We keep losing machine-tending jobs because we have no arm of our own to offer. I want a floor-mounted six-axis industrial arm for small machining shops, to load lathes and mills, handle parts and do light assembly. It has to carry 12 kg, gripper included, at a reach of 1,442 mm from the base axis to the wrist centre, which is what our standard cell layouts are drawn round. It should swing at least 150° each way. The three big axes need at least 130°/s and the wrist axes 250°/s, with repeatability within ±0.1 mm. It must reach half a metre through a 200 mm square machine hatch. Grippers bolt to an ISO 9409-1-31.5-4-M5 face and want 24 V at 1 A, plus three signals each way.

Cells have coolant mist and chips, so IP54, and none of the arm's own cables may hang outside. The drives and controller sit in a separate cabinet on 220 V single phase, about 3.5 kW. When power drops, the arm must hold its load. It goes on our existing pedestal: four M16 bolts on a 210 mm square, and two 8 mm dowels 152 mm apart on a line 107 mm to one side of centre. Keep it under 110 kg for the shop hoists. Any motor must come out without taking the arm apart joint by joint.

We'd build 400 a year. Aim for €9,000 in parts and labour, without the cabinet. We're a general machine builder: there is €60,000 for tooling across the whole arm, and two fitters to assemble it with ordinary hand tools.

**Design reasoning**

**What the brief asks of the joints**

The worst static case is the arm stretched out level with 12 kg at the flange. The load alone puts 12 × 9.81 × 1.439 m = 169 N m on J2 and 12 × 9.81 × 0.759 m = 89 N m on J3. With the links and drives added I estimate 425 and 142 N m. J5 sees about 12 N m, and so does J4 when the wrist is bent sideways. J1 carries no weight torque on a level floor, but must accelerate the load's 12 × 1.539² = 28 kg m² and the arm itself.

**1. Links that add up to 1,442 mm**

J2 stands 100 mm ahead of J1 and 500 mm above the base's underside. The upper arm is 680 mm. The forearm is 660 mm, with a 50 mm offset at the elbow, so the reach is 100 + 680 + √(660² + 50²) = 1,442 mm. Near-equal links fold well, and a scoop in the upper arm's front gives the forearm room to fold into.

**2. Drive on one side, cables on the other**

The upper arm hangs between two shoulder cheeks. The J2 drive turns the arm against the far cheek; a hollow stub in a 100 × 125 × 13 bearing carries the near side and passes the harness. J3 and J5 repeat the scheme.

The alternative is an arm on one side of the shoulder, with cables through a hollow reducer. The hollow unit of this torque class gives 490 N m and weighs 14.6 kg. The solid one gives 500 N m at 6.5 kg, so the two-cheek layout wins.

**3. Cast links**

- Milled from solid, the upper arm needs a block of about 865 × 236 × 206 mm. That is 113 kg of aluminium, more than the whole arm may weigh, and the cost aim rules it out.
- Pressure die casting would need ten dies, most of them large, which €60,000 will not buy.
- Sand-cast A356, heat-treated to T6, needs only patterns and core boxes.

The elbow, wrist and shoulder covers are each one design used on both sides, which saves patterns and programs.

**4. Six drives**

All motors are 6,000 rpm servos with a brake and an absolute encoder. J4 and J5 share one 200 W type.

| Axis | Motor, reduction | Rated / peak, N m | Speed |
|---|---|---|---|
| J1 | 1 kW, gears 24:73, hollow cycloidal 32.54 | 250 / 660 | 200°/s |
| J2 | 1.2 kW, cycloidal 173 | 500 / 1,250 | 150°/s |
| J3 | 750 W, belt 24:32, strain wave | 178 / 433 | 200°/s |
| J4 | 200 W, belt 32:48, hollow strain wave | 36 / 98 | 330°/s |
| J5 | 200 W, belt 32:36, strain wave | 24 / 51 | 360°/s |
| J6 | 100 W, strain wave 50, direct | 12 / 34 | 600°/s |

J5 runs its motor fastest: 360 × 90 / 6 = 5,400 rpm. The J2 brake holds 5 × 173 = 865 N m before friction, twice the static load.

- **J1.** A motor on the axis would block the harness, so it stands 60.6 mm aside and drives through ground gears. Their 0.08 mm backlash becomes 0.08 / 45.6 / 32.54 × 1,442 = 0.08 mm at full reach. The reducer's main bearings are rated for 1,764 N m of tilt, against an estimated 1,390 at J2's peak.
- **J2.** Motor and reducer lie in line inside the arm's hub. A turned cap joins the output to the far cheek with sixteen M6 on a 181 mm circle. At peak each screw must hold 1,250 / 0.0905 / 16 = 863 N by friction; at 9 kN preload and a friction of 0.15 it holds 1,350 N.
- **J3.** Reducer and motor in line are 57.5 + 125 = 182.5 mm long, and the elbow barrel is 169 mm wide. The motor therefore moves 215 mm down the upper arm and drives by belt.

**5. A forearm that fits the hatch**

The J4 motor stays back in the elbow, 46 mm above the axis, which leaves the axis free for cables. The J5 motor lies across the root of the wrist fork, 151 mm behind J5. The J6 motor sits inside the wrist body. From the flange back to the elbow, 600 mm, the forearm is 136 mm wide and about 144 mm high with the tool socket.

**6. Cables that twist, and gripper lines**

The harness rises through a 30 mm bore at J1 and a 23 mm bore at J4. At J1 it twists 170° over 342 mm, or 497°/m, against 528°/m allowed for the cable. It crosses J2, J3 and J5 in coils round the axis. The gripper's supply and six signals end at an M12 socket on the wrist fork. There is no air line inside; tapped points on the shoulder casting and on the elbow and wrist covers take clamps for an outside hose. Two cells keep the encoders' turn counts, and can be changed one at a time.

**7. End stops and sealing**

J1 meets a sleeved steel pin 148 mm from the axis, 16 mm thick in the base and 14 mm where it is struck. The drive's peak puts 660 / 0.148 = 4.5 kN on it; after a crash at speed it is meant to bend and be replaced. J2 and J3 meet polyurethane pads that lie flat on cast abutments, so no screw takes the blow. J4 has a sprung pin. Covers close on rubber gaskets, the saddle lid and wrist-fork joint on O-rings, and a V-ring wipes the shoulder's foot.

**Making**

- Ten cast designs: base, hatch, shoulder, upper arm, elbow housing, forearm extension, wrist fork, wrist body, and the elbow and wrist covers. Most machined faces have 2.5 mm of stock. Surfaces left as cast stand 3.5 mm off the turning hub and elbow.
- In the upper arm, elbow housing, wrist fork and wrist body, the drive's pilot and the opposite bearing or stub seat are cut in one set-up. The stubs float 0.09 mm radially in their cheeks and are tightened last, so the bearing sets their position.
- The J2 cap, J2 motor flange, stubs and J1 gear case are turned from 6061, with their coaxial fits cut in one chucking. The motor's offset seat in the gear case is milled.
- J1 gears: 42CrMo4, hobbed, hardened and ground. Driven pulleys: toothed bar, sawn and turned.
- Plates and stays: laser-cut, bent where needed. Gaskets: cut from NBR sheet.
- Bought: motors, reducers, belts, motor pulleys, bearings, seals, stop pads and connectors.

**Assembly and service**

1. Fit the gear case, J1 reducer and wheel into the base from above, and the motor from below.
2. Bolt on the shoulder through its saddle opening; fit the cable tube.
3. Lower the upper arm between the cheeks. Slide in the J2 drive from the far side, then fit the cap and the stub.
4. Fit the elbow with its J3 and J4 reducers, then the J3 motor, forearm extension, wrist fork and wrist. The fork's four M8 screws lean 15°, so that a straight driver reaches them through the hand holes.
5. Lay the harness through the open saddle and elbow. Lower in the J4 motor last, then close up, grease and set the zeros.

For service, the J2 motor and reducer leave sideways through the 168 mm cheek bore with the arm slung. J3 and J5 motors come out under side covers, J4 under the elbow lid, and J6 through the nose once the tool flange and J6 reducer are off. The brakes leave with their motors, so the forearm and wrist must be slung or propped before a belt is slackened.

**Check against the brief**

- **Reach 1,442 mm:** met.
- **12 kg:** met for static torque with the load's centre at the flange: 425 of 500 N m at J2, 142 of 178 at J3. J5's rating allows 24 / (12 × 9.81) = 204 mm from its axis, so about 100 mm ahead of the flange. J6 allows 102 mm off its axis, but not both at once. Dynamic loads are to be tested; the J4 bearing has an estimated 207 N m on a normal ramp, against 258, so the controller must keep J2 and J3 from harder ramps.
- **Swing:** met, ±170° against 150°.
- **Speeds:** met by the ratings; slowest big axis 150°/s against 130, slowest wrist axis 330°/s against 250.
- **Repeatability ±0.1 mm:** to be tested. Lost motion in the J1 gears and reducer is the main risk: each arc minute in the reducer is 0.42 mm at full reach. Its maker's figure must be added to the gears' 0.08 mm before release.
- **Hatch:** met by the arm itself, about 136 × 144 mm over 600 mm. To be tested with the gripper's cable plugged in, for which 56 mm of height is left.
- **Tool face, gripper supply and pedestal:** met. Four M5 on 31.5 mm with a 40 h8 pilot; 24 V at 1 A through a 2 A socket, with three signals each way; 18 mm holes on a 210 mm square, and 8 mm dowels 152 mm apart, 107 mm off centre.
- **IP54:** to be tested. The bearing stubs and the J2 to J6 drives seat metal to metal in the castings and need a sealant or O-rings, which aren't in the model yet.
- **Cables inside:** met for the arm's own. The gripper's cable runs outside from the socket, and the cabinet's two cables from the rear plate.
- **Supply:** to be tested. The motors' ratings add up to 3.45 kW before losses, so 3.5 kW relies on the axes not all working at full power together. The hardest cycle's power, with losses, must be worked out first.
- **Holding the load:** met by brakes on all six axes: 865 N m against 425 at J2, 3.2 × 134.7 = 431 against 142 at J3, 99 and 117 against 12 at J4 and J5, and 17.5 against the rated 12 at J6.
- **Mass under 110 kg:** estimated at 90 to 100 kg, to be weighed.
- **Motor changes:** met, but for J1 the arm must be lifted unless the pedestal is open below.
- **€9,000 and €60,000 tooling:** not costed. Sand castings, covers shared between sides and the common 200 W motor serve them, but both sums need quotes before release.
- **Two fitters, hand tools, 400 a year:** not shown. Bearings and stop pins are press fits, so their fitting method and the hours per arm must be worked out.

Weak spots still open: J5 and J6 have only the controller's limits. J5 needs a hard stop to guard the J6 leads, and the model has none; the buyer must say whether J6 may go without. The J6 motor must be a short type, 86 mm long, for which a supplier has to be found. The J4 belt encircles the harness, so changing it means drawing the harness back; whether that suits the buyer's servicing is still to be asked.

**A J1 stop that does not hold a full-speed crash**

This need is missed: if the J1 pin or the shoulder's cast lug that strikes it gives way, the arm sweeps on past its limit. With the arm stretched at 200°/s, the 12 kg load alone brings 28 × 3.49² / 2 = 171 J, and I estimate as much again for the arm itself. The pin is struck 25 mm above its boss and bends at about 900 × 16³ / 6 / 25 = 25 kN. The drive's peak uses up 4.5 kN of that, so the pin leans some 342 / 20 = 17 mm, and the lug can ride over it.

A thicker pin alone would pass its greater force on to the cast boss and lug. Before release, the arm's inertia, the pin's force and stroke, and what boss and lug can bear must be worked out together. Pin, sleeve, boss and lug must then be resized to suit, and crash-tested. The model doesn't have these new sizes.

design.py (build123d, millimetres) builds the pieces and their assembly, and ends with product, the parts list, where each made piece names the folder of its shop programs. Its other words: bodies: what moves as one, the first standing still; joins: how the copies of a body hold; joints: a tree, each at 0 in the pose drawn; couples: gears, screws, belts and cables; order: each copy with the way it comes from, and how far; show: about six seconds of the product at work; stands: false if it is held, hung or bolted down; mounted: what a wall, door or bench holds; yearly: how many are made in a year; spec: the ratings, loads, sizes and flows of such a product; drives: what moves each axis; tools: tool points with their payload; harnesses: wires and cables with their ends, holds and runs, cut to length; tolerances: datums, sizes and fits that matter, by piece. Part 1 of 4:

FILE: design.py
"""Six-axis industrial robot arm: 1442 mm reach, 12 kg payload, all drives and cables enclosed.

Base and shoulder are drawn in the product's frame, and the arm reaches toward -x.
The upper arm has x from J2 to J3 and z to its front. The forearm has x along J4 from above J3, z up.
The wrist has x along J6 from J5. The drives sit in the far cheeks, the harness in the near ones.
"""
import functools
import math
from collections import namedtuple

from build123d import *


# ---- Axes
J2_OFFSET, J2_HEIGHT = 100, 500
UPPER_ARM, ELBOW_OFFSET, FOREARM, FLANGE = 680, 50, 660, 97
POSE = {"J1": 0, "J2": -40, "J3": 0, "J4": 0, "J5": 42, "J6": 0}  # from upright and level, forward and down positive
# The controller's limits; J1 to J4 meet a buffer within 3 degrees of them
TRAVEL = {"J1": (-170, 170), "J2": (-95, 135), "J3": (-195, 65), "J4": (-170, 170), "J5": (-120, 120), "J6": (-360, 360)}
OVERRUN = {"J2": 1, "J3": 0.5}  # from a limit until the lug touches its pad

# ---- Shop standards
STOCK = 2.5  # on the machined faces of castings
DRAFT = 0.02  # of cast walls, a mm from the parting
PRINT = 30  # length of a core print
LEAD_IN = 0.5
EDGE_BREAK = 0.3  # on the machined edges of the cast links, which are drawn sharp
SLIP = 0.03  # off a spigot that slides into an H7 bore
EASY = 0.18  # off a large spigot that need not centre closely
PRESS = 0.03  # off the seat of a bearing's outer ring in aluminium, N7
TIGHT = 0.01  # on the seat of an inner ring, k5
FLOAT = 0.01  # the play of a bearing ring that slides on its seat, g6 and G7
# From the nominal size, to ISO 286; the 78 seat is milled from behind, and has 0.002 more on the tight side
FIT_LIMITS = {(40, "h8"): (-0.039, 0), (50, "k5"): (0.002, 0.013), (65, "N7"): (-0.039, -0.009), (78, "N7"): (-0.041, -0.009), (125, "N7"): (-0.052, -0.012)}
CAST_GAP = 3.5  # between a turning link and a cheek that stays as cast
GASKET, SQUEEZED = 1, 0.8
CORD, GLAND_DEPTH, GLAND_W = 1.5, 1.2, 2.4  # of the O-rings between faces
PITCH = {3: 0.5, 4: 0.7, 5: 0.8, 6: 1, 8: 1.25, 10: 1.5}
CLEARANCE = {3: 3.4, 4: 4.5, 5: 5.5, 6: 6.6, 8: 9, 10: 11}
HEAD = {3: 5.5, 4: 7, 5: 8.5, 6: 10, 8: 13, 10: 16}  # ISO 4762
HEX_KEY = {3: 2.5, 4: 3, 5: 4, 6: 5, 8: 6, 10: 8}
RECESS = 10  # round the head of a cover screw
GAUGE_D = 4  # of the pins that set each axis to its zero

# ---- Base
FOOT, FOOT_T, FOOT_R, FOOT_BOLTS, BOLT_SEAT = 248, 26, 12, 210, 24.5
FOOT_HOLE, FOOT_DOWEL_D, FOOT_DOWELS = 18, 8, [(-76, 107), (76, 107)]
BARREL_LOW, BARREL_TOP, BASE_TOP = 118.5, 127, 279  # radii and height
BOX_END, BOX_HALF, BOX_TOP, BOX_EAVE, BOX_RIDGE = 216, 80, 238, 208, 55
BASE_FLOOR = 18
FEED_TAPER = 4  # as cast, the mouth's wall thickens toward the ledge that feeds it
PAD_X, PAD_Y, PAD_Z = 35.5, 138, 233
FILL_Z, FILL_SEAT, FILL_GLAND = 214, 122, 2
HATCH_SEAT, HATCH_W, HATCH_H, HATCH_Z = -99, 104, 152, 125
HATCH_SCREWS = [(y, z) for y in (-47, 47) for z in (-70, 0, 70)]
HATCH_GRIP = 3.5
HATCH_GAP = 1  # between the hatch's edge, which stays as cast, and its milled pocket
HATCH_BOSS_R = 10  # round each screw's recess
REAR_SCREWS = [(s * y, z) for s in (-1, 1) for y, z in ((73, 17), (73, 85), (73, 155), (58, 221))]
BOTTOM_SEAT, BOTTOM_SCREWS = 9.3, [(x, y) for x in (-54, 54) for y in (-75, 0, 75)]
J1_STOP_X, J1_STOP_SEAT, J1_STOP_H, J1_LUG_HALF = 148, 260, 12, 10
STOP_PIN_D, STOP_PIN_SUNK, STOP_PIN_NECK = 16, 36, 14
SLEEVE_D, SLEEVE_H = 20, 18
# A V-ring on a carrier in the base's mouth wipes the shoulder's foot
V_RING_SEAT, V_RING_W, V_RING_H, CARRIER_D, CARRIER_T = 229, 6.5, 8, 243, 3
CARRIER_Z = BASE_TOP + 1.5 - V_RING_H - CARRIER_T

# ---- Shoulder
SHOULDER_FOOT, SHOULDER_FLOOR, SADDLE, SADDLE_SEAT = 280.5, 297, 378, 374.5
SADDLE_OPENING, SADDLE_LID_T, SADDLE_DOME, SADDLE_SCREW_ANGLES = 120, 3, 11.5, (-75, 0, 75)
HUB_R, HUB_HALF = 103, 103
CHEEK_GAP = HUB_HALF + CAST_GAP
CHEEK_WEB = 118  # outer face of a cheek's inner wall
ROUND_COVER_D, ROUND_COVER_PCD, ROUND_COVER_SEAT, ROUND_COVER_GRIP, ROUND_OPENING = 138, 130, 169, 2.5, 122
# Rows of the shoulder: height on J1, rise to the rear, x of the front, (x, y) along a side, x of the rear
SHOULDER_ROWS = [
    (305, 0.05, -125, [(-115, 74), (-88, 104), (-46, 128), (-5, 134), (38, 125), (76, 102), (106, 69)], 127),
    (348, 0.13, -122, [(-116, 113), (-92, 134), (-58, 149), (-22, 152), (18, 143), (55, 119), (86, 87)], 120),
    (402, 0.24, -136, [(-133, 133), (-111, 153), (-80, 167), (-47, 170), (-12, 165), (20, 149), (46, 124)], 59),
    (468, 0.36, -161, [(-159, 143), (-141, 163), (-112, 175), (-69, 177), (-26, 174), (3, 162), (21, 142)], 25)]
CHEEK_LEAN = 26  # of the plane through J2 where the rows meet the round top
CHEEK_PROFILE = [(102, 148), (86, 166), (55, 177)]  # radius about J2, y
SIDE_PAD = (-45, 177, 378)
SIDE_HOLES = [(-133, 151.5, 398), (-35, 170.5, 412), (1, 160.5, 467)]
CAP_D, CAP_SEAT, CAP_PILOT, CAP_WEB, CAP_PCD, CAP_BOLTS, CAP_GRIP = 200, 150, 168, 158.5, 181, 16, 7  # the far cheek's cap
J2_MARKS = [(-1, 140), (-1, 180), (1, 180)]  # near or far cheek, angle about J2
# Buffers. The stretched arm with 12 kg at full speed brings 165 J to J2 and 59 J to J3, which crush them by 17 and 7; their screws lie deeper
Pad = namedtuple("Pad", "radial across thick radius screws hardness")
J2_PAD, J3_PAD = Pad(25, 30, 40, 117, [(0, 0)], "95 Shore A"), Pad(36, 14, 20, 106, [(-13, 0), (13, 0)], "64 Shore D")
PAD_GRIP = 2

# ---- Upper arm
# Rows: x, half width, half depth, corner
ARM_ROWS = [(0, 46, 90, 22), (70, 47, 81, 24), (130, 48, 75, 25), (200, 49, 71, 25), (270, 52, 69, 26), (320, 61, 68, 28), (360, 79, 68, 32),
            (395, 101, 68, 37), (430, 112, 67, 38), (480, 113, 68, 34), (525, 112, 68, 30), (560, 110, 66, 30)]
ARM_WALL, HUB_WAIST = 6.5, 87
J2_LUG, J2_LUG_R, J2_LUG_CORNER = (-7, 15), 123, 4  # angles and radius of its corners' centres
FORK_GAP, FORK_FLOOR, FORK_RIM, CROTCH, CROTCH_R = 88, 98, 118, 526, 14
FORK_END_R, FORK_ROOT_X, FORK_ROOT_R = 82, 462, 64
SCOOP_TIP, SCOOP_END, SCOOP_R = (345, 68), (516, 46), 165
RAMP, RAMP_END = 21, 12  # slope of the scoop's last stretch, and height of the centre of its roll into the crotch
CROTCH_LEVELS = [(0, 0), (28, 1.8), (52, 6.3), (70, 12), (81, 17.5), (FORK_GAP, 25)]  # y, rise; it blends into the cheeks
CROTCH_RELIEF = 7  # at the back, for the elbow's hump while the J3 buffer gives
ELBOW_COVER_LEVELS = [(0, 0), (7, 1), (15, 5.5), (23, 14.5), (29, 26)]  # height, inset
ELBOW_COVER_SCREWS = [(754, 0), (405.5, 0)] + [(x, s * z) for x, z in ((719, 63), (629, 70), (541, 63), (451, 55.5)) for s in (-1, 1)]
ELBOW_COVER_GRIP = 11
COVER_POSTS, COVER_POST_H = [(433, -20), (433, 20)], 30.5
J3_ABUTMENT_L = 22
ARM_STAY, ARM_POST, ARM_EARTH = (530, -20), (454, -42), (525, 40)

# ---- Elbow, extension and wrist fork
ELBOW_R, ELBOW_HALF, ELBOW_FRONT = 85, FORK_GAP - CAST_GAP, 157
J3_LUG, J3_LUG_R, J3_LUG_CORNER = (14, 29), (99, 113), 2  # about J3: angles and radii of its corners' centres
J3_MARK_AT, J3_MARK_LEAN = (-5, 70.5, 62), 22  # the slotted boss for the zero key
CREASE, FOREARM_HALF = 53, 68  # half widths of the flat underside and over all
FLANK_LEVELS = [(0, 0), (6, 7), (11.5, 17), (FOREARM_HALF - CREASE, 30)]  # height, inset
LID_SLOPE, LID_AT, LID_L, LID_W = 9.5, (60, 80), 144, 98
LID_SCREWS = [(x, y) for x in (-67, 67) for y in (-28, 28)] + [(0, -44), (0, 44)]
EXTENSION_REAR, FORK_REAR = 158, 366
EXTENSION_HALF_H, FORK_HALF_H, END_WALL = 66, 64, 12
FORK_BOLT_Y, FORK_BOLTS, FORK_BOLT_LEAN, FORK_GRIP, FORK_DOWELS = 37, [(0, -27), (0, 27)], 15, 11, [(-20, 44), (20, -44)]
WRIST_R, WRIST_HALF, WRIST_BOSS, WRIST_BOSS_R, WRIST_FLOOR, WRIST_WEB, WRIST_RIM = 49, 34.5, 36, 46, 43, 48.5, 52.2
WRIST_COVER_LEVELS = [(0, 0), (6, 2.5), (11.5, 8.5), (15, 16)]
WRIST_COVER_SCREWS = [(703.5, 0), (372, 0)] + [(x, s * z) for x, z in ((628, 45.5), (548, 51.5), (460, 55.5), (373, 58)) for s in (-1, 1)]
WRIST_COVER_GRIP, WRIST_COVER_HOLES = 3, [(610, -13), (610, 13)]
WRIST_COVER_REAR = FORK_REAR + 0.3  # milled, since it stands close to the extension's face
TOOL_SOCKET = (450, 0, 68)  # on top of the wrist fork
COLLAR_D, COLLAR_END, RING_END = 81, 59, 73
TOOL_PCD, TOOL_PILOT, TOOL_PILOT_UNDER, TOOL_RECESS, TOOL_PIN = 31.5, 40, 0.02, 20, 5  # ISO 9409-1-31.5-4-M5: pilot h8, recess and pin hole H7
WRIST_GAP = COLLAR_D / 2 + CAST_GAP
J4_GAUGE_X, J4_GAUGE_Y, J4_RIB_TOP = 149.5, 25, 75
# The J4 stop: a pin in the extension meets a block in the elbow, and rocks on its foot against a polyurethane bush. 8 J move its nose 3.3, with 4.8 kN
J4_STOP_R, J4_STOP_TURN = 53, 30
J4_BLOCK_L, J4_BLOCK_W, J4_BLOCK_T, J4_BLOCK_R, J4_BLOCK_NOSE, J4_BLOCK_GRIP = 38, 14, 12, 64.5, 7, 6.5
J4_BLOCK_SCREWS = [(-12, J4_BLOCK_R), (12, J4_BLOCK_R)]
J4_PIN_NOSE, J4_PIN_PROUD, J4_PIN_FOOT, J4_PIN_SUNK = 8, 10, 18, 40
J4_BUSH, CIRCLIP_T, CIRCLIP_GROOVE, CIRCLIP_SUNK = (25, 10.5, 20), 1.2, (26.2, 1.3), 2  # DIN 472
J4_BUSH_SUNK = CIRCLIP_SUNK + CIRCLIP_T + J4_BUSH[2]

# ---- Bought drive units
Motor = namedtuple("Motor", "name side length cap pilot pcd screw shaft reach key grams")
Reducer = namedtuple("Reducer", "name out proud body flange top seat length pcd count screw out_pcd out_count out_screw shaft recess grams")  # grams: case, output, input
SERVO = "AC servo motor 220 V {} W, {} N m rated, {} N m peak, 6000 rpm, with 24 V brake {} N m and 23-bit absolute encoder, shaft seal"
J1_MOTOR = Motor(SERVO.format(1000, 3.18, 9.5, 3.8), 80, 140, 24, 70, 90, 5, 16, 35, 5, 3400)
J2_MOTOR = Motor(SERVO.format(1200, 3.8, 11.4, 5), 80, 160, 24, 70, 90, 5, 16, 35, 5, 3900)
J3_MOTOR = Motor(SERVO.format(750, 2.39, 7.2, 3.2), 80, 125, 24, 70, 90, 5, 16, 35, 5, 2900)
FOREARM_MOTOR = Motor(SERVO.format(200, 0.64, 2.2, 1.3), 60, 92, 20, 50, 70, 4, 11, 25, 4, 1150)
J6_MOTOR = Motor(SERVO.format(100, 0.32, 1.1, 0.35), 40, 86, 18, 30, 46, 3, 8, 20, 3, 550)
J1_REDUCER = Reducer("hollow cycloidal reducer 50C, 32.54 to 1, 490 N m, with angular contact main bearings for 1764 N m",
                     150, 5, 176, 222, 17, 37, 68, 208, 12, 8, 100, 12, 8, 48, 76, (11800, 2150, 650))
J2_REDUCER = Reducer("cycloidal reducer, flange 165, 173 to 1, 500 N m, with angular contact main bearings for 1660 N m",
                     112, 3, 126, 165, 25.5, 45.5, 59, 151, 16, 6, 86, 9, 10, 28, 62, (5100, 1200, 200))
J3_REDUCER = Reducer("strain wave reducer, sealed high-torque unit 32, 100 to 1, 178 N m, with crossed roller bearing",
                     97, 2, 115, 147, 14, 25, 57.5, 132, 12, 5, 78, 12, 5, 44, 60, (3270, 430, 550))
J4_REDUCER = Reducer("strain wave reducer, hollow unit 25, 50 to 1, 39 N m, with crossed roller bearing for 258 N m",
                     76, 3, 90, 115, 17, 26, 48.5, 102, 12, 4, 57, 12, 4, 35, 0, (1740, 230, 130))
J5_REDUCER = Reducer("strain wave reducer, flat unit 20, 80 to 1, 24 N m, with crossed roller bearing",
                     52, 2, 64, 78, 16, 21, 24, 71, 12, 3, 42, 12, 3, 24, 0, (460, 110, 80))
J6_REDUCER = Reducer("strain wave reducer, sealed unit 17, 50 to 1, 16 N m, with crossed roller bearing",
                     56, 1, 64, 78, 11, 16, 29, 71.5, 12, 3, 48, 8, 3, 18, 24, (440, 120, 40))
Belt = namedtuple("Belt", "pitch width teeth driver driven at")  # at: its middle, from the motor's flange
J3_BELT, J4_BELT, J5_BELT = Belt(5, 15, 114, 24, 32, 23.5), Belt(3, 9, 71, 32, 48, 19.5), Belt(3, 9, 135, 32, 36, 19.5)
# ISO 13050 H: pitch line to land and to back, tooth height; the groove's depth and radius, the radius at its tips, and the span of their centres
Tooth = namedtuple("Tooth", "land back height depth radius tip mouth")
HTD = {3: Tooth(0.38, 0.8, 1.15, 1.28, 0.91, 0.28, 2.5), 5: Tooth(0.57, 1.15, 2.05, 2.2, 1.6, 0.48, 4.2)}
MODULE, PINION_TEETH, WHEEL_TEETH, BACKLASH = 1.25, 24, 73, 0.04
J1_CENTRES = MODULE * (PINION_TEETH + WHEEL_TEETH) / 2
J1_BEARING, J2_BEARING, J3_BEARING, J5_BEARING = (50, 65, 7), (100, 125, 13), (60, 78, 10), (50, 65, 7)

# ---- Faces of the drives, along their axes
J1_OUT, J2_OUT, J3_OUT, J4_OUT, J5_OUT, J6_OUT = 283, 146, ELBOW_HALF + 1, 160, 27, 84
GEAR_CASE_D, GEAR_CASE_FLANGE, GEAR_CASE_PCD, GEAR_CASE_BOTTOM, GEAR_CASE_SEAT, GEAR_CASE_GRIP = 210, 236, 222, 171, 225, 14.5
J1_WHEEL_TOP, J1_BEARING_Z, J1_SEAL_Z, J1_SEAL = 206, 184, 175, (35, 47, 7)
J1_TUBE_D, J1_TUBE_PCD, J1_TUBE_END, J1_OUTLET = 35, 62, 169, (126, 290)
J2_FLANGE_D, J2_FLANGE_T, J2_MOTOR_Y, J2_INLET_Y, J2_INLET_ANGLE = 136, 24, 71.5, 85, 4.5 * 360 / J2_REDUCER.count
SPIGOT_L, RECESS_DEPTH, GREASE_PIPE_L, J3_CLAMP_T = 4, 6, 17, 5
J3_BELT_LEAN = 1.5  # the J3 motor lies behind the arm's middle, with a flat side under the scoop
Stub = namedtuple("Stub", "d pcd screw flange")  # a stub floats in its cheek, and is screwed tight last, where its bearing has set it
J2_STUB, J3_STUB, J5_STUB = Stub(104, 112.5, 4, 5), Stub(65, 77.5, 4, 4), Stub(54, 62.5, 3, 3)
Input = namedtuple("Input", "d collar length bore pilot pcd count screw grip")  # the end of a reducer's input shaft
J1_INPUT, J3_INPUT = Input(76, 8.5, 65, 38, 46, 64, 6, 4, 7), Input(44, 10, 55, 0, 16, 26, 6, 4, 14)
J4_INPUT, J5_INPUT = Input(42, 5.6, 53.5, 29, 31, 35.5, 6, 3, 16), Input(24, 6, 23, 0, 10, 17, 4, 3, 6)
SHAFT_COLLAR, END_GRIP, SET_SCREW_Z, O_RING_AT, O_RING_CORD = 5, 3, 9, 6, 2
SOCKET = {"Mini-Fit 2x3": (14.2, 10, 9.2), "Micro-Fit 2x3": (10.3, 7.3, 6.2), "JST PA 8": (18.4, 5.7, 4.7)}
J4_MOTOR_X, J4_BRACKET_T, J4_LEDGE, J4_LIFT = 76, 8, 56, 2
J4_EAR_Y, J4_EAR_W, J4_EAR_H, J4_EAR_L = 36, 9, 8, 24
J4_CLAMPS, J4_JACKS = ([(x, way * J4_EAR_Y) for x in row for way in (-1, 1)] for row in ((0,), (-8, 8)))
J4_TUBE_D, J4_TUBE_PILOT = 27, 40
J5_LEDGE, MOTOR_PLATE_T = 38, 6
J3_PLATE_SCREWS = [(20, -47), (62, -47), (62, 40), (42, 40)]
J5_PLATE_SCREWS = [(x, y) for x in (-39, 39) for y in (-28, 28)]
J6_MOTOR_X, J6_RING_SPIGOT, J6_TAIL, J6_LEAD, FLANGE_GRIP, FLANGE_FLOOR = 46, 64, 56, (5, 23.5, -12), 3.4, 7
J6_FLOOR, J6_ROOM, J6_OUTLET_X, FORK_SEAL = 8, 58, 63, 74

# ---- Stays and the rear plate's fittings
PLATE_T, LID_T = 4, 2
STAY_T, STAY_W, STAY_FOOT, STAY_TOE, STAY_BACK, STAY_NECK, STAY_H, POST_H = 2, 8, 22, 4.5, 10, 12, 30, 66
STAY_BAR = 6  # height of the cross bar over the neck
STAY_SCREWS = [(0, -6), (0, 6)]
BASE_STAY, BOTTOM_STAY, CHEEK_STAY_REACH, ELBOW_STAY_R, FORK_STAY, TIE_MOUNT = (88, -20), (10, 21), 100, -36, (412, -40.5), (552, -12)
HUB_STAY_R, HUB_STAY_Y, HUB_STAY_ANGLE, SADDLE_POST_X = 45, -80, -50, -27
CONNECTORS, CONNECTOR_HOLES, INSERT_DEPTH = [(14, 58), (14, 112)], [(x, y) for x in (-41.5, 41.5) for y in (-16, 16)], 12
CELLS_AT, CELL_D, CELL_L = (28, 168), 18.5, 50.5
STRAP_T, STRAP_W, STRAP_L, STRAP_INSIDE, STRAP_HOLES = 1, 24, 66, 37.5, 55
TONGUE_W, TONGUE_INSIDE, TONGUE_H = 14, 53, 7
STRAP_SCREWS = [(CELLS_AT[0] + way * STRAP_HOLES / 2, CELLS_AT[1]) for way in (-1, 1)]
BOARD_AT, BOARD_SIZE, BOARD_T, STANDOFF = (-36, 166), (48, 56), 1.6, 10
BOARD_HOLES = [(x, y) for x in (-19.5, 19.5) for y in (-23.5, 23.5)]
CELL_PLUGS, ENCODER_PLUG = [(-16, 7), (-16, -8)], (17, -4)  # pin 1
BOARD_POSTS = [(BOARD_AT[0] + x, BOARD_AT[1] + y) for x, y in BOARD_HOLES]
CONNECTOR_SCREWS = [(x + u, y + v) for x, y in CONNECTORS for u, v in CONNECTOR_HOLES]
REAR_EARTH, BASE_EARTH, SHOULDER_EARTH = (-48, 85), (35, -50), (J2_STUB.pcd / 2, 0)
ELBOW_EARTH, FORK_EARTH = (-21, J4_EAR_Y), (20, 1)  # from the middle of the J4 ledges, and from the fork's stay


# ---- Outlines and frames
def polar(r, angle, about=(0, 0)):
    return (about[0] + r * math.cos(math.radians(angle)), about[1] + r * math.sin(math.radians(angle)))


def ring(pcd, count, start=0):
    return [polar(pcd / 2, start + 360 * k / count) for k in range(count)]


def rounded(w, h, r, x=0, y=0):
    """The corner circles of a rectangle."""
    return [(x + i * (w / 2 - r), y + j * (h / 2 - r), r) for i, j in ((1, -1), (1, 1), (-1, 1), (-1, -1))]


def inset(circles, by):
    return [(x, y, r - by) for x, y, r in circles]


def arcs(circles):
    """Start, middle, end and radius of each arc of a string drawn anticlockwise round circles (x, y, r). r = 0 is a corner, r < 0 a hollow."""
    normals = [math.degrees(math.atan2(b[1] - a[1], b[0] - a[0]) - math.acos((a[2] - b[2]) / math.dist(a[:2], b[:2])))
               for a, b in zip(circles, circles[1:] + circles[:1])]
    out = []
    for k, (x, y, r) in enumerate(circles):
        sweep = (normals[k] - normals[k - 1]) % 360 - (360 if r < 0 else 0)
        out.append((*(polar(r, normals[k - 1] + sweep * f, (x, y)) for f in (0, 0.5, 1)), r))
    return out


def outline(circles):
    if len(circles) == 1:
        return Wire.make_circle(circles[0][2], Plane(origin=(*circles[0][:2], 0)))
    path, edges = arcs(circles), []
    for (start, middle, end, r), following in zip(path, path[1:] + path[:1]):
        if r:
            edges.append(Edge.make_three_point_arc(start, middle, end))
        edges.append(Edge.make_line(end, following[0]))
    return Wire(edges)


def seat(way, x=0, y=0, z=0):
    """The plane through a point that faces +X, -X, +Y, -Y, +Z or -Z."""
    normal = [(1 if way[0] == "+" else -1) * (axis == way[1]) for axis in "XYZ"]
    return Plane((x, y, z), x_dir=(0, 1, 0) if way[1] == "X" else (1, 0, 0), z_dir=normal)


def side(y, x=0, z=0):
    """The plane at y that faces away from the middle of a link."""
    return seat("+Y" if y > 0 else "-Y", x, y, z)


def prism(on, circles, low, high):
    return Solid.extrude(on.offset(low) * Face(outline(circles)), on.z_dir * (high - low))


def drafted(on, circles, low, high, taper):
    return Solid.make_loft([on.offset(low) * outline(circles), on.offset(high) * outline(inset(circles, taper))], True)


def pillow(on, shape, levels, ruled=False):
    """A loft through shape(inset) at each (height, inset)."""
    return Solid.make_loft([on.offset(height) * outline(shape(by)) for height, by in levels], ruled)


def ridged(x, z, w, h, half, r=2):
    """A block across the parting y = 0, with draft both ways."""
    return pillow(SIDE_VIEW, lambda by: inset(rounded(w, h, r, x, z), by), [(-half, 0), (0, -DRAFT * half), (half, 0)], True)


def spun(on, profile):
    """A body of revolution about the plane's normal, from (radius, height) corners."""
    corners = [(0, profile[0][1]), *profile, (0, profile[-1][1])]
    return on * Solid.revolve(Face(Wire.make_polygon([(r, 0, z) for r, z in dict.fromkeys(corners)])), 360, Axis.Z)


def eased(rows, count):
    """Rows at even steps, on curves that pass through the given ones and never overshoot them."""
    rates = [[(v - u) / (b[0] - a[0]) for u, v in zip(a, b)] for a, b in zip(rows, rows[1:])]
    slopes = [rates[0], *([2 * p * q / (p + q) if p * q > 0 else 0 for p, q in zip(a, b)] for a, b in zip(rates, rates[1:])), rates[-1]]
    out = []
    for i in range(count):
        x = rows[0][0] + (rows[-1][0] - rows[0][0]) * i / (count - 1)
        k = max(j for j in range(len(rows) - 1) if rows[j][0] <= x)
        h = rows[k + 1][0] - rows[k][0]
        t = (x - rows[k][0]) / h
        out.append([(1 + 2 * t) * (1 - t) ** 2 * a + t * (1 - t) ** 2 * h * p + t * t * (3 - 2 * t) * b + t * t * (t - 1) * h * q
                    for a, b, p, q in zip(rows[k], rows[k + 1], slopes[k], slopes[k + 1])])
    return out


def pitch_r(belt, teeth):
    return teeth * belt.pitch / (2 * math.pi)


def centres(belt):
    """The distance between the pulleys at which a belt is taut."""
    free = belt.pitch * (belt.teeth - (belt.driver + belt.driven) / 2)
    return (free + math.sqrt(free ** 2 - 8 * pitch_r(belt, belt.driven - belt.driver) ** 2)) / 4


SIDE_VIEW = seat("-Y")  # x to the right, z up
ARM = Pos(-J2_OFFSET, 0, J2_HEIGHT) * Rot(0, -90 - POSE["J2"], 0)
FORE = ARM * Pos(UPPER_ARM, 0, 0) * Rot(0, 90 - POSE["J3"], 0) * Rot(0, 0, 180) * Pos(0, 0, ELBOW_OFFSET)
WRIST = FORE * Pos(FOREARM, 0, 0) * Rot(0, POSE["J5"], 0)
J4_MOTOR_Z, J5_MOTOR_X = centres(J4_BELT), FOREARM - centres(J5_BELT)
J3_PLATE, J3_MOTOR_TURN = side(FORK_FLOOR, UPPER_ARM).location * Rot(0, 0, -J3_BELT_LEAN) * Pos(-centres(J3_BELT), 0), RAMP + J3_BELT_LEAN
J4_LEDGES = seat("+Z", J4_MOTOR_X + J4_EAR_L / 2, 0, J4_LEDGE)
J2_INLET = Plane(side(J2_INLET_Y).location * Rot(0, 0, J2_INLET_ANGLE) * seat("+X", J2_REDUCER.flange / 2).location)
HUB_STAY = Plane(side(HUB_STAY_Y).location * Rot(0, 0, HUB_STAY_ANGLE - 180) * Pos(-HUB_STAY_R, 0))
# The fork's screws lean outward, so that a straight driver reaches them through the hand holes
FORK_SEATS = [Plane((FORK_REAR, way * FORK_BOLT_Y, 0), x_dir=polar(1, 90 + way * FORK_BOLT_LEAN), z_dir=polar(1, way * FORK_BOLT_LEAN)) for way in (-1, 1)]
J3_MARK = Plane(seat("+Y", *J3_MARK_AT).location * Rot(0, 0, -J3_MARK_LEAN))
J4_BLOCK_SEAT = Plane(Rot(J4_STOP_TURN, 0, 0) * seat("+X", ELBOW_FRONT - J4_BLOCK_T).location)
J4_PIN_MOUTH = Plane(Rot(J4_STOP_TURN, 0, 0) * seat("-X", EXTENSION_REAR, 0, -J4_STOP_R).location)
J6_OUTLET = Plane(Rot(0, 0, 180 / J6_REDUCER.count) * seat("-X", -COLLAR_D / 2, 0, J6_OUTLET_X).location)
LID = Plane(Pos(LID_AT[0], 0, LID_AT[1]) * Rot(0, LID_SLOPE, 0))
TOOL_FACE, TOOL_PIN_AT = Plane.XY.offset(FLANGE - J6_OUT), polar(TOOL_PCD / 2, 90)
HATCH = seat("-X", HATCH_SEAT, 0, HATCH_Z)
REAR = seat("+X", BOX_END)
BOTTOM = seat("-Z", z=BOTTOM_SEAT)
CENTRE = [(0, 0)]
SADDLE_SCREWS = [polar(ROUND_COVER_PCD / 2, angle) for angle in SADDLE_SCREW_ANGLES]
SADDLE_POST_SCREWS = [(SADDLE_POST_X, y) for _, y in STAY_SCREWS]
STANDING = (Align.CENTER, Align.CENTER, Align.MIN)


def on_j2(y):
    return side(y, -J2_OFFSET, J2_HEIGHT)


def stop_seat(hub, angle, pad, corner, way):
    """The seat of a pad that a lug meets when its corners' centres stand at an angle. way: 1 if the pad faces anticlockwise."""
    return Plane(hub.location * Rot(0, 0, angle) * Rot(-90 * way, 0, 0) * Pos(pad.radius, 0, -corner - pad.thick))


# Each pad lies flat on an abutment that is cast with the near cheek; its screws only keep it there
J2_STOPS = [stop_seat(on_j2(J2_PAD.across / 2 - HUB_HALF - 1), 90 + end + lug - way * OVERRUN["J2"], J2_PAD, J2_LUG_CORNER, way)
            for end, lug, way in zip(TRAVEL["J2"], J2_LUG, (1, -1))]
J3_STOPS = [stop_seat(side(J3_PAD.across / 2 + 0.5 - FORK_GAP, UPPER_ARM), 90 + end - lug - way * OVERRUN["J3"], J3_PAD, J3_LUG_CORNER, way)
            for end, lug, way in zip(TRAVEL["J3"][::-1], J3_LUG, (-1, 1))]


# ---- Machined features. Each is kept in its piece's list of features; machine() cuts them from the piece that is being built.
FEATURES, _open, _tools = {}, [], []


def piece(make):
    @functools.cache
    @functools.wraps(make)
    def built():
        _open.clear()
        part = make()
        FEATURES[make.__name__] = list(_open)
        return part
    return built


def cut(tools, **feature):
    _open.append(feature)
    _tools.extend(tools)


def machine():
    add(list(_tools), mode=Mode.SUBTRACT, clean=False)
    _tools.clear()


def faced(on, w, h, x=0, y=0):
    """Takes the stock off an open face."""
    cut([prism(on, rounded(w + 4, h + 4, 0, x, y), 0, 2 * STOCK)], kind="face", on=on, size=(w, h), at=(x, y))


def pocket(floor, circles, height):
    cut([prism(floor, circles, 0, height)], kind="pocket", on=floor, circles=circles, height=height)


def bore(mouth, d, depth, in_line=False):
    """An H7 seat with its lead-in. in_line: it is finished through the other cheek of its fork, in the set-up of that cheek's seat."""
    cut([spun(mouth, [(d / 2, -depth), (d / 2, -LEAD_IN), (d / 2 + LEAD_IN, 0)])], kind="bore", on=mouth, d=d, depth=depth, in_line=in_line)
    if in_line:
        cut([], kind="line bore", on=-mouth.offset(-depth), d=d, depth=depth + 1)


def far_bore(mouth, d, depth, cutter, neck, aside=(0, 0)):
    """A seat that is cut from behind, through the opposite seat and in its set-up, so that the two are in line. aside: where the cutter passes."""
    cut([spun(mouth, [(d / 2, -depth), (d / 2, -LEAD_IN), (d / 2 + LEAD_IN, 0)])], kind="lead-in", on=mouth, d=d)
    cut([], kind="far bore", on=-mouth.offset(-depth), d=d, depth=depth + 0.5, cutter=cutter, neck=neck, aside=aside)


def gland(mouth, d):
    """The step round a bore that holds an O-ring against the mating face."""
    pocket(mouth.offset(-GLAND_DEPTH), [(0, 0, d / 2 + GLAND_W)], GLAND_DEPTH)


def back_face(on, d, through, height):
    """A spot face on the far side of a wall, cut through its bore. The plane faces the way the cutter comes from."""
    cut([prism(on, [(0, 0, d / 2)], -height, 0)], kind="back face", on=on, d=d, through=through, height=height)


def holes(on, points, d, depth, above=0, kind="drill"):
    """Drilled, reamed ("ream") or flat-bottomed ("flat") holes. above: how far metal may stand over the plane."""
    tip = {"flat": [], "drill": [(0, -depth - 0.18 * d)], "ream": [(0, -depth - 0.6 - 0.18 * d), (d / 2, -depth - 0.6)]}[kind]
    tool = spun(Plane.XY, [*tip, (d / 2, -depth), (d / 2, above)])
    cut([on.location * Pos(*p) * tool for p in points], kind=kind, on=on, points=points, d=d, depth=depth, above=above)


def counterbored(head_seat, points, screw, grip, above, d=None):
    holes(head_seat, points, d or HEAD[screw] + 1, 0, above, "flat")
    holes(head_seat, points, CLEARANCE[screw], grip + 0.15)


def countersunk(on, points, d):
    """Takes the burr off where a drill comes out."""
    tool = spun(Plane.XY, [(d / 2 - LEAD_IN, -2 * LEAD_IN), (d / 2 + LEAD_IN, 0)])
    cut([on.location * Pos(*p) * tool for p in points], kind="countersink", on=on, points=points, d=d)


def tapped(on, points, d, depth, above=0, pitch=None):
    pitch = pitch or PITCH[d]
    core, drilled = (d - pitch) / 2, depth + 1.6 * pitch
    tool = spun(Plane.XY, [(0, -drilled - 0.36 * core), (core, -drilled), (core, -depth), (d / 2, -depth), (d / 2, above)])
    cut([on.location * Pos(*p) * tool for p in points], kind="tap", on=on, points=points, d=d, depth=depth, above=above, pitch=pitch, drilled=drilled)


def gauge_hole(on, at=(0, 0), depth=5, above=0):
    """One of the pair of holes across a joint that the zero gauge's pins enter."""
    holes(on, [at], GAUGE_D, depth, above, "ream")


def blended(body, boss, r):
    """A body with a boss on it, and a fillet round the boss's foot."""
    both = body.fuse(boss)
    return both.fillet(r, new_edges(body, boss, combined=both))


def cast(skin, cores):
    add(skin, clean=False)
    for core in cores:
        add(core, mode=Mode.SUBTRACT, clean=False)


def stepped(steps, start, way):
    """(radius, z) corners of steps (diameter, z where it ends), with a lead-in on every proud edge. way: 1 outside, -1 in a bore."""
    corners, low = [], start
    for k, (d, high) in enumerate(steps):
        before, after = (way * (d - steps[j][0]) / 2 if 0 <= j < len(steps) else 1 for j in (k - 1, k + 1))
        r = d / 2
        corners += [(r - way * LEAD_IN, low), (r, low + LEAD_IN)] if before > LEAD_IN else [(r, low)]
        corners += [(r, high - LEAD_IN), (r - way * LEAD_IN, high)] if after > LEAD_IN else [(r, high)]
        low = high
    return corners


def revolved(outer, inner, mouths=(0, 0)):
    """mouths: the radii that round the two ends of a plain bore, where cables pass."""
    with BuildSketch(Plane.XZ, mode=Mode.PRIVATE) as section:
        Polygon(*outer, *(inner[::-1] or [(0, outer[-1][1]), (0, outer[0][1])]), align=None)
        for corner, radius in zip(inner, mouths):
            if radius:
                fillet(section.vertices().sort_by_distance(corner)[0], radius)
    _open.append(dict(kind="turn", outer=outer, inner=inner, mouths=mouths))
    revolve(section.sketch, Axis.Z)


def turned(start, outside, inside):
    """Revolves a stepped bush about z."""
    revolved(stepped(outside, start, 1), stepped(inside, start, -1))


def cable_bush(outer, d, mouths):
    revolved(outer, [(d / 2, outer[0][1]), (d / 2, outer[-1][1])], mouths)


def blank(circles, windows, thickness):
    """Extrudes a flat piece with its windows, holes and slots."""
    _open.append(dict(kind="blank", circles=circles, windows=windows, thickness=thickness))
    extrude(Face(outline(circles), [outline(w) for w in windows]), thickness, dir=(0, 0, 1))


def round_holes(points, d):
    return [[(x, y, d / 2)] for x, y in points]


# ---- Base
def barrel(less=0):
    return spun(Plane.XY, [(BARREL_LOW - less, FOOT_T), (BARREL_TOP - less, BASE_TOP + STOCK)])


def box_outline(by=0, bottom=10):
    """The connector box seen from the rear."""
    half = [(BOX_HALF - 6, bottom + 6), (BOX_HALF - 6, BOX_EAVE - 2), (BOX_RIDGE - 3, BOX_TOP - 6)]
    keel, ridge = (0, half[0][1] - DRAFT * half[0][0]), (0, half[-1][1] + DRAFT * half[-1][0])
    return [(y, z, 6 - by) for y, z in (keel, *half, ridge)] + [(-y, z, 6 - by) for y, z in half[::-1]]


def box_blend(z, r=8):
    """The coves between the barrel and the box's sides at a height."""
    reach = BARREL_LOW + (BARREL_TOP - BARREL_LOW) * (z - FOOT_T) / (BASE_TOP + STOCK - FOOT_T) + r - 0.1
    y = BOX_HALF + r - 0.1
    x = math.sqrt(reach ** 2 - y ** 2)
    return [(x - 2 * r, -y + 2, 0), (x, -y, -r), (x + r, 1 - BOX_HALF, 0), (x + r, BOX_HALF - 1, 0), (x, y, -r), (x - 2 * r, y - 2, 0)]


BOTTOM_OPENING, BOTTOM_PLATE = rounded(94, 206, 10), rounded(122, 226, 12)
REAR_OPENING = rounded(128, 172, 12, 0, 114)
HATCH_OPENING, HATCH_POCKET = rounded(HATCH_W - 24, HATCH_H - 24, 10), rounded(HATCH_W + 1, HATCH_H + 1, 6.5)


@functools.cache
def base_casting():
    with BuildPart() as skin:
        corners, crown = rounded(FOOT, FOOT, FOOT_R), DRAFT * (FOOT / 2 - FOOT_R)
        plan = [corners[0], (FOOT / 2 + crown, 0, 0), *corners[1:3], (-FOOT / 2 - crown, 0, 0), corners[3]]
        add(prism(Plane.XY, plan, -STOCK, FOOT_T))
        body = barrel()
        for x, y, _ in rounded(2 * PAD_X, 2 * PAD_Y, 0):  # transport pads
            body = blended(body, drafted(side(y, x, PAD_Z), rounded(35, 37, 8), -30, 1.5, 2.4), 3)
        add(body)
        fillet([e for e in skin.edges().filter_by(GeomType.CIRCLE) if abs(e.radius - BARREL_LOW) < 0.1], 5)
        add(prism(Plane.XY, plan, 0, 2 * FOOT_T) & ridged(0, FOOT_T - 5, 2 * FOOT, 10.2, FOOT / 2 + 1))
        add(prism(seat("+X"), box_outline(), 60, BOX_END + STOCK))
        add(pillow(Plane.XY, box_blend, [(FOOT_T - 1, FOOT_T - 1), (BOX_EAVE - 2, BOX_EAVE - 2)], True))
        add(prism(Plane.XY, [(179, -BOX_HALF, 0), (179 + DRAFT * BOX_HALF, 0, 0), (179, BOX_HALF, 0), (100, BOX_HALF, 0), (100, -BOX_HALF, 0)], -STOCK, 24))  # heel under the box
        add(ridged(J1_STOP_X - 8, J1_STOP_SEAT + STOCK - 15, 48, 30, 20))  # boss of the J1 stop, and the blend at its foot
        add(pillow(Plane.XY, lambda by: inset(rounded(48, 40, 1, J1_STOP_X - 8), by), [(BOX_TOP - 1, -6), (BOX_TOP + 2, -1.5), (BOX_TOP + 6, 0.5)]))
        add(drafted(side(-BARREL_TOP, 0, BASE_TOP), [(0, -10, 6), (6, 1, 2.5), (-6, 1, 2.5)], -1.5, 0.8, 2) & rod(2 * FOOT, 0, BASE_TOP + STOCK))  # land of the zero mark
    with BuildPart() as room:
        ledge_r, mouth_r, rim_r = GEAR_CASE_D / 2 - STOCK, GEAR_CASE_FLANGE / 2 - STOCK, CARRIER_D / 2 - STOCK
        mouth = [(mouth_r - FEED_TAPER, GEAR_CASE_SEAT + STOCK), (mouth_r, CARRIER_Z + STOCK), (rim_r, CARRIER_Z + STOCK), (rim_r, BASE_TOP + PRINT)]
        add(spun(Plane.XY, [(111, BASE_FLOOR), (116.5, 193), (ledge_r, 208), (ledge_r, GEAR_CASE_SEAT + STOCK), *mouth]))
        add(prism(HATCH, rounded(170, 178, 0, 0, -6), -9, 30), mode=Mode.SUBTRACT)  # frame of the hatch; its sill is no thicker than its posts
        add(prism(HATCH, HATCH_OPENING, -15, 25 + PRINT))
        add(prism(seat("+X"), rounded(2 * BOX_HALF - 14, 178, 6, 0, 107), 60, BOX_END - 12))
        add(prism(seat("+X"), [(67, 180, 6), (67, 203, 6), (48, 225, 6), (-48, 225, 6), (-67, 203, 6), (-67, 180, 6)], 128, BOX_END - 12))
        add(prism(Plane.XY, rounded(48, 36, 8, J1_STOP_X - 8), J1_STOP_SEAT - STOP_PIN_SUNK - 8, BOX_TOP), mode=Mode.SUBTRACT)  # round the stop pin
        add(prism(REAR, REAR_OPENING, -20, PRINT))
        add(prism(seat("-Z"), BOTTOM_OPENING, -BASE_FLOOR - 4.5, PRINT))
    return skin.part, [room.part]


@piece
def make_base():
    with BuildPart() as base:
        cast(*base_casting())
        under, top = seat("-Z"), seat("+Z", z=BASE_TOP)
        faced(under, FOOT + 62, FOOT, 27)
        for x, y, w, h in ((-95, 0, 90, 76), (0, -122, 84, 30), (0, 122, 84, 30)):  # reliefs between the corner pads
            pocket(under.offset(-1.5), rounded(w, h, 11, x, y), 2)
        pocket(BOTTOM, inset(BOTTOM_PLATE, -1), BOTTOM_SEAT)
        tapped(BOTTOM, BOTTOM_SCREWS, 4, 6.3)
        tapped(seat("+Z", *BASE_STAY, BASE_FLOOR), [at[::-1] for at in STAY_SCREWS], 4, 8)
        bolts = [c[:2] for c in rounded(FOOT_BOLTS, FOOT_BOLTS, 0)]
        holes(under, bolts, FOOT_HOLE, FOOT_T + 1)
        holes(under, FOOT_DOWELS, FOOT_DOWEL_D, FOOT_T + 2, kind="ream")
        countersunk(seat("+Z", z=BOLT_SEAT), bolts, FOOT_HOLE)
        countersunk(seat("+Z", z=FOOT_T + 0.5), [(x, -y) for x, y in FOOT_DOWELS], FOOT_DOWEL_D)
        faced(top, 2 * BARREL_TOP, 2 * BARREL_TOP)
        ledge = seat("+Z", z=GEAR_CASE_SEAT)
        pocket(ledge, [(0, 0, GEAR_CASE_FLANGE / 2 + 0.5)], BASE_TOP - GEAR_CASE_SEAT)
        bore(ledge, GEAR_CASE_D, 20)
        bore(top, CARRIER_D, BASE_TOP - CARRIER_Z)
        holes(side(BARREL_TOP, 0, CARRIER_Z + CARRIER_T + 1), CENTRE, 3, 7)  # drains the gutter outside the V-ring
        tapped(ledge, ring(GEAR_CASE_PCD, 12, 15), 6, 12)
        stop = seat("+Z", J1_STOP_X, 0, J1_STOP_SEAT)
        pocket(stop, rounded(44, 60, 11, 3), STOCK + 1)
        holes(stop, CENTRE, STOP_PIN_D, STOP_PIN_SUNK + 0.5, kind="ream")
        faced(REAR, 2 * BOX_HALF, BOX_TOP, 0, BOX_TOP / 2 + 4)
        tapped(REAR, REAR_SCREWS, 4, 8.5)
        pocket(HATCH, HATCH_POCKET, 27)
        tapped(HATCH, HATCH_SCREWS, 4, 11)
        for y in (-PAD_Y, PAD_Y):
            faced(side(y, 0, PAD_Z), 2 * PAD_X + 36, 38)
            tapped(side(y, 0, PAD_Z), [(-PAD_X, 0), (PAD_X, 0)], 10, 19.5)  # for DIN 580 eyebolts
            for x in (-FOOT_BOLTS / 2, FOOT_BOLTS / 2):  # seats for the washers of the M16 anchor bolts
                pocket(side(math.copysign(FOOT_BOLTS / 2 - 17, y), x + math.copysign(3, x), BOLT_SEAT + 7), rounded(50, 14, 5.5), 38)
        fill = side(-FILL_SEAT, 0, FILL_Z)
        holes(fill, CENTRE, 18, 0, 5, "flat")
        holes(fill, CENTRE, 15, GREASE_PIPE_L + 3)
        back_face(fill.offset(-FILL_GLAND), 14 + 2 * GLAND_DEPTH, 14, GLAND_W)  # for the O-ring round the pipe
        holes(side(-BARREL_TOP, 0, 253), CENTRE, 4, 4.5)  # hole for the zero gauge
        pocket(side(-BARREL_TOP + 1.5, 0, BASE_TOP), [(0, -10, 1.25), (0, 2, 1.25)], 3)  # zero mark
        machine()
    return base.part


@functools.cache
def base_hatch_casting():
    rim = HATCH.offset(SQUEEZED)
    with BuildPart() as skin:
        add(drafted(rim, inset(HATCH_POCKET, HATCH_GAP), -STOCK, 28, 0.6))
        add(barrel(), mode=Mode.INTERSECT)
    with BuildPart() as hollow:
        add(drafted(rim, inset(HATCH_OPENING, -0.5), -PRINT / 2, 28, 2))
        with Locations(rim.offset(-PRINT / 2 - 1)), Locations(*HATCH_SCREWS):
            Cone(HATCH_BOSS_R, HATCH_BOSS_R + 2, 45, rotation=(0, 0, 90), align=STANDING, mode=Mode.SUBTRACT)
        add(barrel(5), mode=Mode.INTERSECT)
    return skin.part, [hollow.part]

@piece
def make_base_hatch():
    with BuildPart() as hatch:
        cast(*base_hatch_casting())
        faced(seat("+X", HATCH_SEAT - SQUEEZED, 0, HATCH_Z), HATCH_W, HATCH_H)
        counterbored(HATCH.offset(SQUEEZED + HATCH_GRIP), HATCH_SCREWS, 4, HATCH_GRIP, 16, RECESS + 3)
        machine()
    return hatch.part


# ---- Shoulder
def shoulder_section(height, rise, front, flank, rear, wall):
    """A front arc, a flank, a rear arc and the other flank, drawn in by wall."""
    half = [(front, 0), *flank, (rear, 0)]
    points = []
    for k, (x, y) in enumerate(half):
        a, b = half[k - 1] if k else (half[1][0], -half[1][1]), half[k + 1] if k < len(half) - 1 else (half[-2][0], -half[-2][1])
        first, second = Vector(y - a[1], a[0] - x).normalized(), Vector(b[1] - y, x - b[0]).normalized()
        move = (first + second) * (wall / (1 + first.dot(second)))
        points.append(Vector(x + move.X, y + move.Y, height + rise * (x + move.X)))
    far = points[1:-1]
    near = [Vector(p.X, -p.Y, p.Z) for p in far[::-1]]
    steps = list(range(len(far)))
    return Wire([Edge.make_three_point_arc(near[-1], points[0], far[0]), Edge.make_spline(far, parameters=steps),
                 Edge.make_three_point_arc(far[-1], points[-1], near[0]), Edge.make_spline(near, parameters=steps)])


def shoulder_body(wall=0):
    """The round foot flows into two leaning cheeks, whose tops are round about J2."""
    rise, across = math.tan(math.radians(CHEEK_LEAN)), math.cos(math.radians(CHEEK_LEAN))
    flank = [(-r, y) for r, y in CHEEK_PROFILE] + [(0, CHEEK_PROFILE[-1][1] + 2)] + CHEEK_PROFILE[::-1]
    foot = (SHOULDER_FOOT - STOCK, 0, -BARREL_TOP, [polar(BARREL_TOP, a) for a in (160, 135, 111, 90, 70, 50, 30)], BARREL_TOP)
    last = (J2_HEIGHT + rise * J2_OFFSET, rise, -J2_OFFSET - (HUB_R + 1.5) * across,
            [(r * across - J2_OFFSET, y) for r, y in flank], (HUB_R + 1.5) * across - J2_OFFSET)
    rows = [(height - 50 * rise, height, rise, front, rear, *sum(flank, ())) for height, rise, front, flank, rear in (foot, *SHOULDER_ROWS, last)]
    sections = [shoulder_section(*row[1:4], list(zip(row[5::2], row[6::2])), row[4], wall) for row in eased(rows, 24)]
    front_half = Face(sections[-1]).split(seat("-X", -J2_OFFSET), Keep.TOP)
    return Solid.make_loft(sections).fuse(Solid.revolve(front_half, 180, Axis((-J2_OFFSET, 0, J2_HEIGHT), (0, 1, 0))), tol=1e-3)


def shoulder_gap(half, lower=0):
    """The room between the cheeks, over the humped saddle."""
    hump = [(-230, 300 - lower, 0), (-138 + lower, 310 - lower, 0), (-50, SADDLE - 70, lower - 70), (58, SADDLE - 75, lower - 75),
            (140 - lower, 318 - lower, 0), (160, 318 - lower, 0), (160, 630, 0), (-230, 630, 0)]
    return prism(SIDE_VIEW, hump, -half, half)


def cap_dish(wall=0):
    """The far cheek is flattened, and falls to the seat of its cap."""
    return spun(on_j2(CAP_SEAT + STOCK - wall), [(HUB_R + 6, 0), (HUB_R + 18, 7.5), (3 * HUB_R, 7.5), (3 * HUB_R, 50)])


@functools.cache
def shoulder_casting():
    with BuildPart() as skin:
        x, y, z = SIDE_PAD
        add(blended(shoulder_body(), drafted(side(-y, x, z), [(-25, 0, 17), (25, 0, 17)], -34, 1.5, 5), 3), clean=False)
        add(cap_dish(), mode=Mode.SUBTRACT, clean=False)
        flank = [(-160, J1_LUG_HALF, 0), (-133, J1_LUG_HALF + 10, -10), (-119, J1_LUG_HALF + 12, 0), (-108, J1_LUG_HALF, 0)]
        lug = prism(SIDE_VIEW, [(-157, SHOULDER_FOOT - STOCK, 0), (-112, SHOULDER_FOOT - STOCK, 0), (-112, 332, 0), (-154, 287, 3)], -30, 30)
        add(lug & prism(Plane.XY, [(x, -y, r) for x, y, r in flank] + flank[::-1], BASE_TOP - 5, SADDLE), clean=False)  # J1 stop lug, with blends at its root
    with BuildPart() as gap:
        add(shoulder_gap(CHEEK_GAP))
        add(prism(on_j2(CHEEK_GAP), [(0, 0, CAP_PILOT / 2 - STOCK)], -1, CAP_SEAT - CHEEK_GAP + PRINT))
        add(prism(on_j2(-CHEEK_GAP), [(0, 0, J2_STUB.d / 2 - STOCK)], -1, CHEEK_WEB - CHEEK_GAP + 2 * STOCK))  # the stub's seat is cored
        for on in J2_STOPS:  # abutments, with gussets behind them
            crest, root = J2_PAD.across / 2, -J2_PAD.across / 2 - CAST_GAP
            gusset = Plane(on.origin, x_dir=(0, 1, 0), z_dir=on.z_dir.cross(Vector(0, 1, 0)))
            add(prism(gusset, [(root, 0, 0), (crest, 0, 0), (crest - 10, 16, 10), (root, 70, 0)], -J2_PAD.radial / 2, J2_PAD.radial / 2), mode=Mode.SUBTRACT)
    with BuildPart() as room:
        add(shoulder_body(8), clean=False)
        add(shoulder_gap(CHEEK_WEB - 2, 11), mode=Mode.SUBTRACT, clean=False)
        add(prism(Plane.XY, [(0, 0, 170)], SHOULDER_FOOT - 10, SHOULDER_FLOOR + 2), mode=Mode.SUBTRACT, clean=False)
        add(prism(on_j2(-ROUND_COVER_SEAT), [(0, 0, 74)], -10, 20), mode=Mode.SUBTRACT, clean=False)  # rim under the cover
        add(prism(on_j2(-CHEEK_WEB), [(0, 0, 66)], -6, STOCK), mode=Mode.SUBTRACT, clean=False)  # boss on the web
        add(prism(on_j2(-ROUND_COVER_SEAT), [(0, 0, ROUND_OPENING / 2 - STOCK)], -15, 10 + PRINT), clean=False)
        add(cap_dish(9), mode=Mode.SUBTRACT, clean=False)
        add(prism(on_j2(CHEEK_GAP), [(0, 0, CAP_D / 2 - 1)], 0, 60), mode=Mode.SUBTRACT, clean=False)  # ring for the cap's screws
        add([drafted(side(-y, x, z), [(0, 0, 6.5)], -14, 10, -1.5) for x, y, z in SIDE_HOLES], mode=Mode.SUBTRACT, clean=False)  # bosses behind the threads
        add(prism(Plane.XY, [(0, 0, SADDLE_OPENING / 2 - STOCK)], SADDLE - 40, SADDLE + 5), clean=False)
    return skin.part, [gap.part, room.part]


@piece
def make_shoulder():
    with BuildPart() as shoulder:
        cast(*shoulder_casting())
        under, floor = seat("-Z", z=SHOULDER_FOOT), seat("-Z", z=J1_OUT)
        faced(under, 2 * BARREL_TOP + 32, 2 * BARREL_TOP + 2, -15)
        bore(under, J1_REDUCER.out, J1_OUT - SHOULDER_FOOT)
        gland(floor, J1_REDUCER.recess)
        bore(floor.offset(-GLAND_DEPTH), J1_TUBE_D, 16)
        holes(floor, ring(J1_REDUCER.out_pcd, J1_REDUCER.out_count, 15), CLEARANCE[J1_REDUCER.out_screw], 17)
        outlet, riser = side(J1_OUTLET[0], 0, J1_OUTLET[1]), J1_REDUCER.recess / 2 - 5  # old grease leaves above the reducer
        holes(floor.offset(-GLAND_DEPTH), [(0, -riser)], 6, 6)
        holes(outlet, CENTRE, 16, 0, 6, "flat")
        holes(outlet, CENTRE, 8, J1_OUTLET[0] - riser + 1)
        tapped(outlet, CENTRE, 10, 10, pitch=1)
        tapped(seat("+Z", z=SHOULDER_FLOOR), ring(J1_TUBE_PCD, 4, 45) + SADDLE_POST_SCREWS, 4, 8.5)
        saddle = seat("+Z", z=SADDLE_SEAT)
        pocket(saddle, [(0, 0, ROUND_COVER_D / 2 + 1)], 5)
        bore(saddle, SADDLE_OPENING + 2 * GLAND_DEPTH - EASY, GLAND_W)
        pocket(saddle.offset(-12), [(0, 0, SADDLE_OPENING / 2)], 12)
        pocket(seat("+Z", z=SHOULDER_FLOOR), [(0, 0, 57)], 3)
        gland(seat("+Z", z=SHOULDER_FLOOR), J1_TUBE_D)
        tapped(saddle, SADDLE_SCREWS, 4, 10)
        rim, drive, support = on_j2(-ROUND_COVER_SEAT), on_j2(CAP_SEAT), on_j2(-CHEEK_WEB)
        pocket(rim, [(0, 0, ROUND_COVER_D / 2 + 1)], 10)
        pocket(support, [(0, 0, ROUND_OPENING / 2)], ROUND_COVER_SEAT - CHEEK_WEB)
        tapped(rim, ring(ROUND_COVER_PCD, 4), 4, 12)
        pocket(drive, [(0, 0, HUB_R + 1)], STOCK + 1)
        bore(drive, CAP_PILOT, CAP_SEAT - CHEEK_GAP + 1)
        tapped(drive, ring(CAP_PCD, CAP_BOLTS), 6, 15)
        bore(support, J2_STUB.d, 13)
        tapped(support, ring(J2_STUB.pcd, 6, 30) + [SHOULDER_EARTH], J2_STUB.screw, 8.2)
        x, y, z = SIDE_PAD
        pocket(side(-y, x, z), [(-26, 0, 15), (26, 0, 15)], 2)
        tapped(side(-y, x, z), [(-25, 0), (25, 0)], 6, 10)
        for x, y, z in SIDE_HOLES:  # for the clamps of a dress pack
            holes(side(-y, x, z), CENTRE, 8, 0, 9, "flat")
            tapped(side(-y, x, z), CENTRE, 6, 9)
        for on in J2_STOPS:
            tapped(on, J2_PAD.screws, 4, 7.2)
        pocket(side(-BARREL_TOP + 1, 0, SHOULDER_FOOT), [(0, -2, 1.25), (0, 8, 1.25)], 6)  # zero mark
        for way, angle in J2_MARKS:
            gauge_hole(Plane(on_j2(way * (CHEEK_GAP + 4)).location * Rot(0, 0, angle) * seat("+X", HUB_R).location), above=2)
        machine()
    return shoulder.part


ROUND_COVER_PROFILE = [(ROUND_COVER_D / 2, 0), (ROUND_COVER_D / 2, 4), (66, 6), (61, 8), (55, 9.4), (48, 10)]


@piece
def make_shoulder_cover():
    with BuildPart() as cover:
        revolved(ROUND_COVER_PROFILE, [])
        pocket(seat("-Z", z=5), [(0, 0, 54)], 5)
        counterbored(Plane.XY.offset(ROUND_COVER_GRIP), ring(ROUND_COVER_PCD, 4), 4, ROUND_COVER_GRIP, 7, RECESS + 1)
        machine()
    return cover.part


@piece
def make_saddle_lid():
    """Seals on its spigot, so that all its screws can stand behind the hub, where a driver reaches them with the arm in place."""
    with BuildPart() as lid:
        r = (SADDLE_OPENING - EASY) / 2
        revolved(stepped([(2 * r, 0), (ROUND_COVER_D + 1, SADDLE_LID_T)], -5, 1) + [(r, SADDLE_LID_T), (r - 1, SADDLE_DOME - 2.5), (r - 4, SADDLE_DOME)], [])
        pocket(seat("-Z", z=SADDLE_DOME - 2.5), [(0, 0, r - 3.5)], SADDLE_DOME + 2.5)  # room for the harness's turn
        holes(Plane.XY.offset(SADDLE_LID_T), SADDLE_SCREWS, CLEARANCE[4], SADDLE_LID_T + 0.5)
        machine()
    return lid.part


@piece
def make_j2_cap():
    """Ties the J2 output to the far cheek. With it off, reducer and motor come out sideways as one, and the arm stays between the cheeks."""
    with BuildPart() as cap:
        pilot, r = (CAP_PILOT - 2 * SLIP) / 2, CAP_D / 2
        revolved([(pilot - LEAD_IN, J2_OUT), (pilot, J2_OUT + LEAD_IN), (pilot, CAP_SEAT), (r, CAP_SEAT), (r, CAP_SEAT + CAP_GRIP - 1), (ROUND_COVER_D / 2 + 3, ROUND_COVER_SEAT + 4)],
                 stepped([(J2_REDUCER.recess, CAP_WEB), (ROUND_OPENING, ROUND_COVER_SEAT), (ROUND_COVER_D + 2, ROUND_COVER_SEAT + 4)], J2_OUT, -1))
        counterbored(Plane.XY.offset(CAP_SEAT + CAP_GRIP), ring(CAP_PCD, CAP_BOLTS), 6, CAP_GRIP, 9)
        bolt_holes(seat("-Z", z=J2_OUT), J2_REDUCER.out_pcd, J2_REDUCER.out_count, J2_REDUCER.out_screw, CAP_WEB - J2_OUT)
        tapped(Plane.XY.offset(ROUND_COVER_SEAT), ring(ROUND_COVER_PCD, 4), 4, 8)
        machine()
    return cap.part


# ---- Upper arm
def arm_section(x, half_w, half_d, corner, crown=2):
    """Four crowned sides joined by soft corners."""
    edges = []
    a, b = half_w - corner, half_d - corner
    tip = (half_w - crown * (1 + 2 * corner / b) * 0.9, half_d - crown * (1 + 2 * corner / a) * 0.9)
    for s in (1, -1):
        for poles in ([(half_w - crown, -b), (half_w + crown, 0), (half_w - crown, b)], [(half_w - crown, b), tip, (a, half_d - crown)],
                      [(a, half_d - crown), (0, half_d + crown), (-a, half_d - crown)], [(-a, half_d - crown), (-tip[0], tip[1]), (crown - half_w, b)]):
            edges.append(Edge.make_bezier(*[(x, s * y, s * z) for y, z in poles]))
    return Wire(edges)


def fork_outline(by=0, drawn_up=0):
    return [(UPPER_ARM, 0, FORK_END_R - by), (FORK_ROOT_X + drawn_up * by, 0, FORK_ROOT_R - by)]


def scoop(more=0):
    """The trough in the arm's front that the forearm folds into."""
    tip, end = Vector(SCOOP_TIP[0], 0, SCOOP_TIP[1]), Vector(SCOOP_END[0], 0, SCOOP_END[1])
    along = Plane(tip, x_dir=(0, 1, 0), z_dir=end - tip)
    return prism(along, [(0, SCOOP_R, SCOOP_R + more)], -40, (end - tip).length)
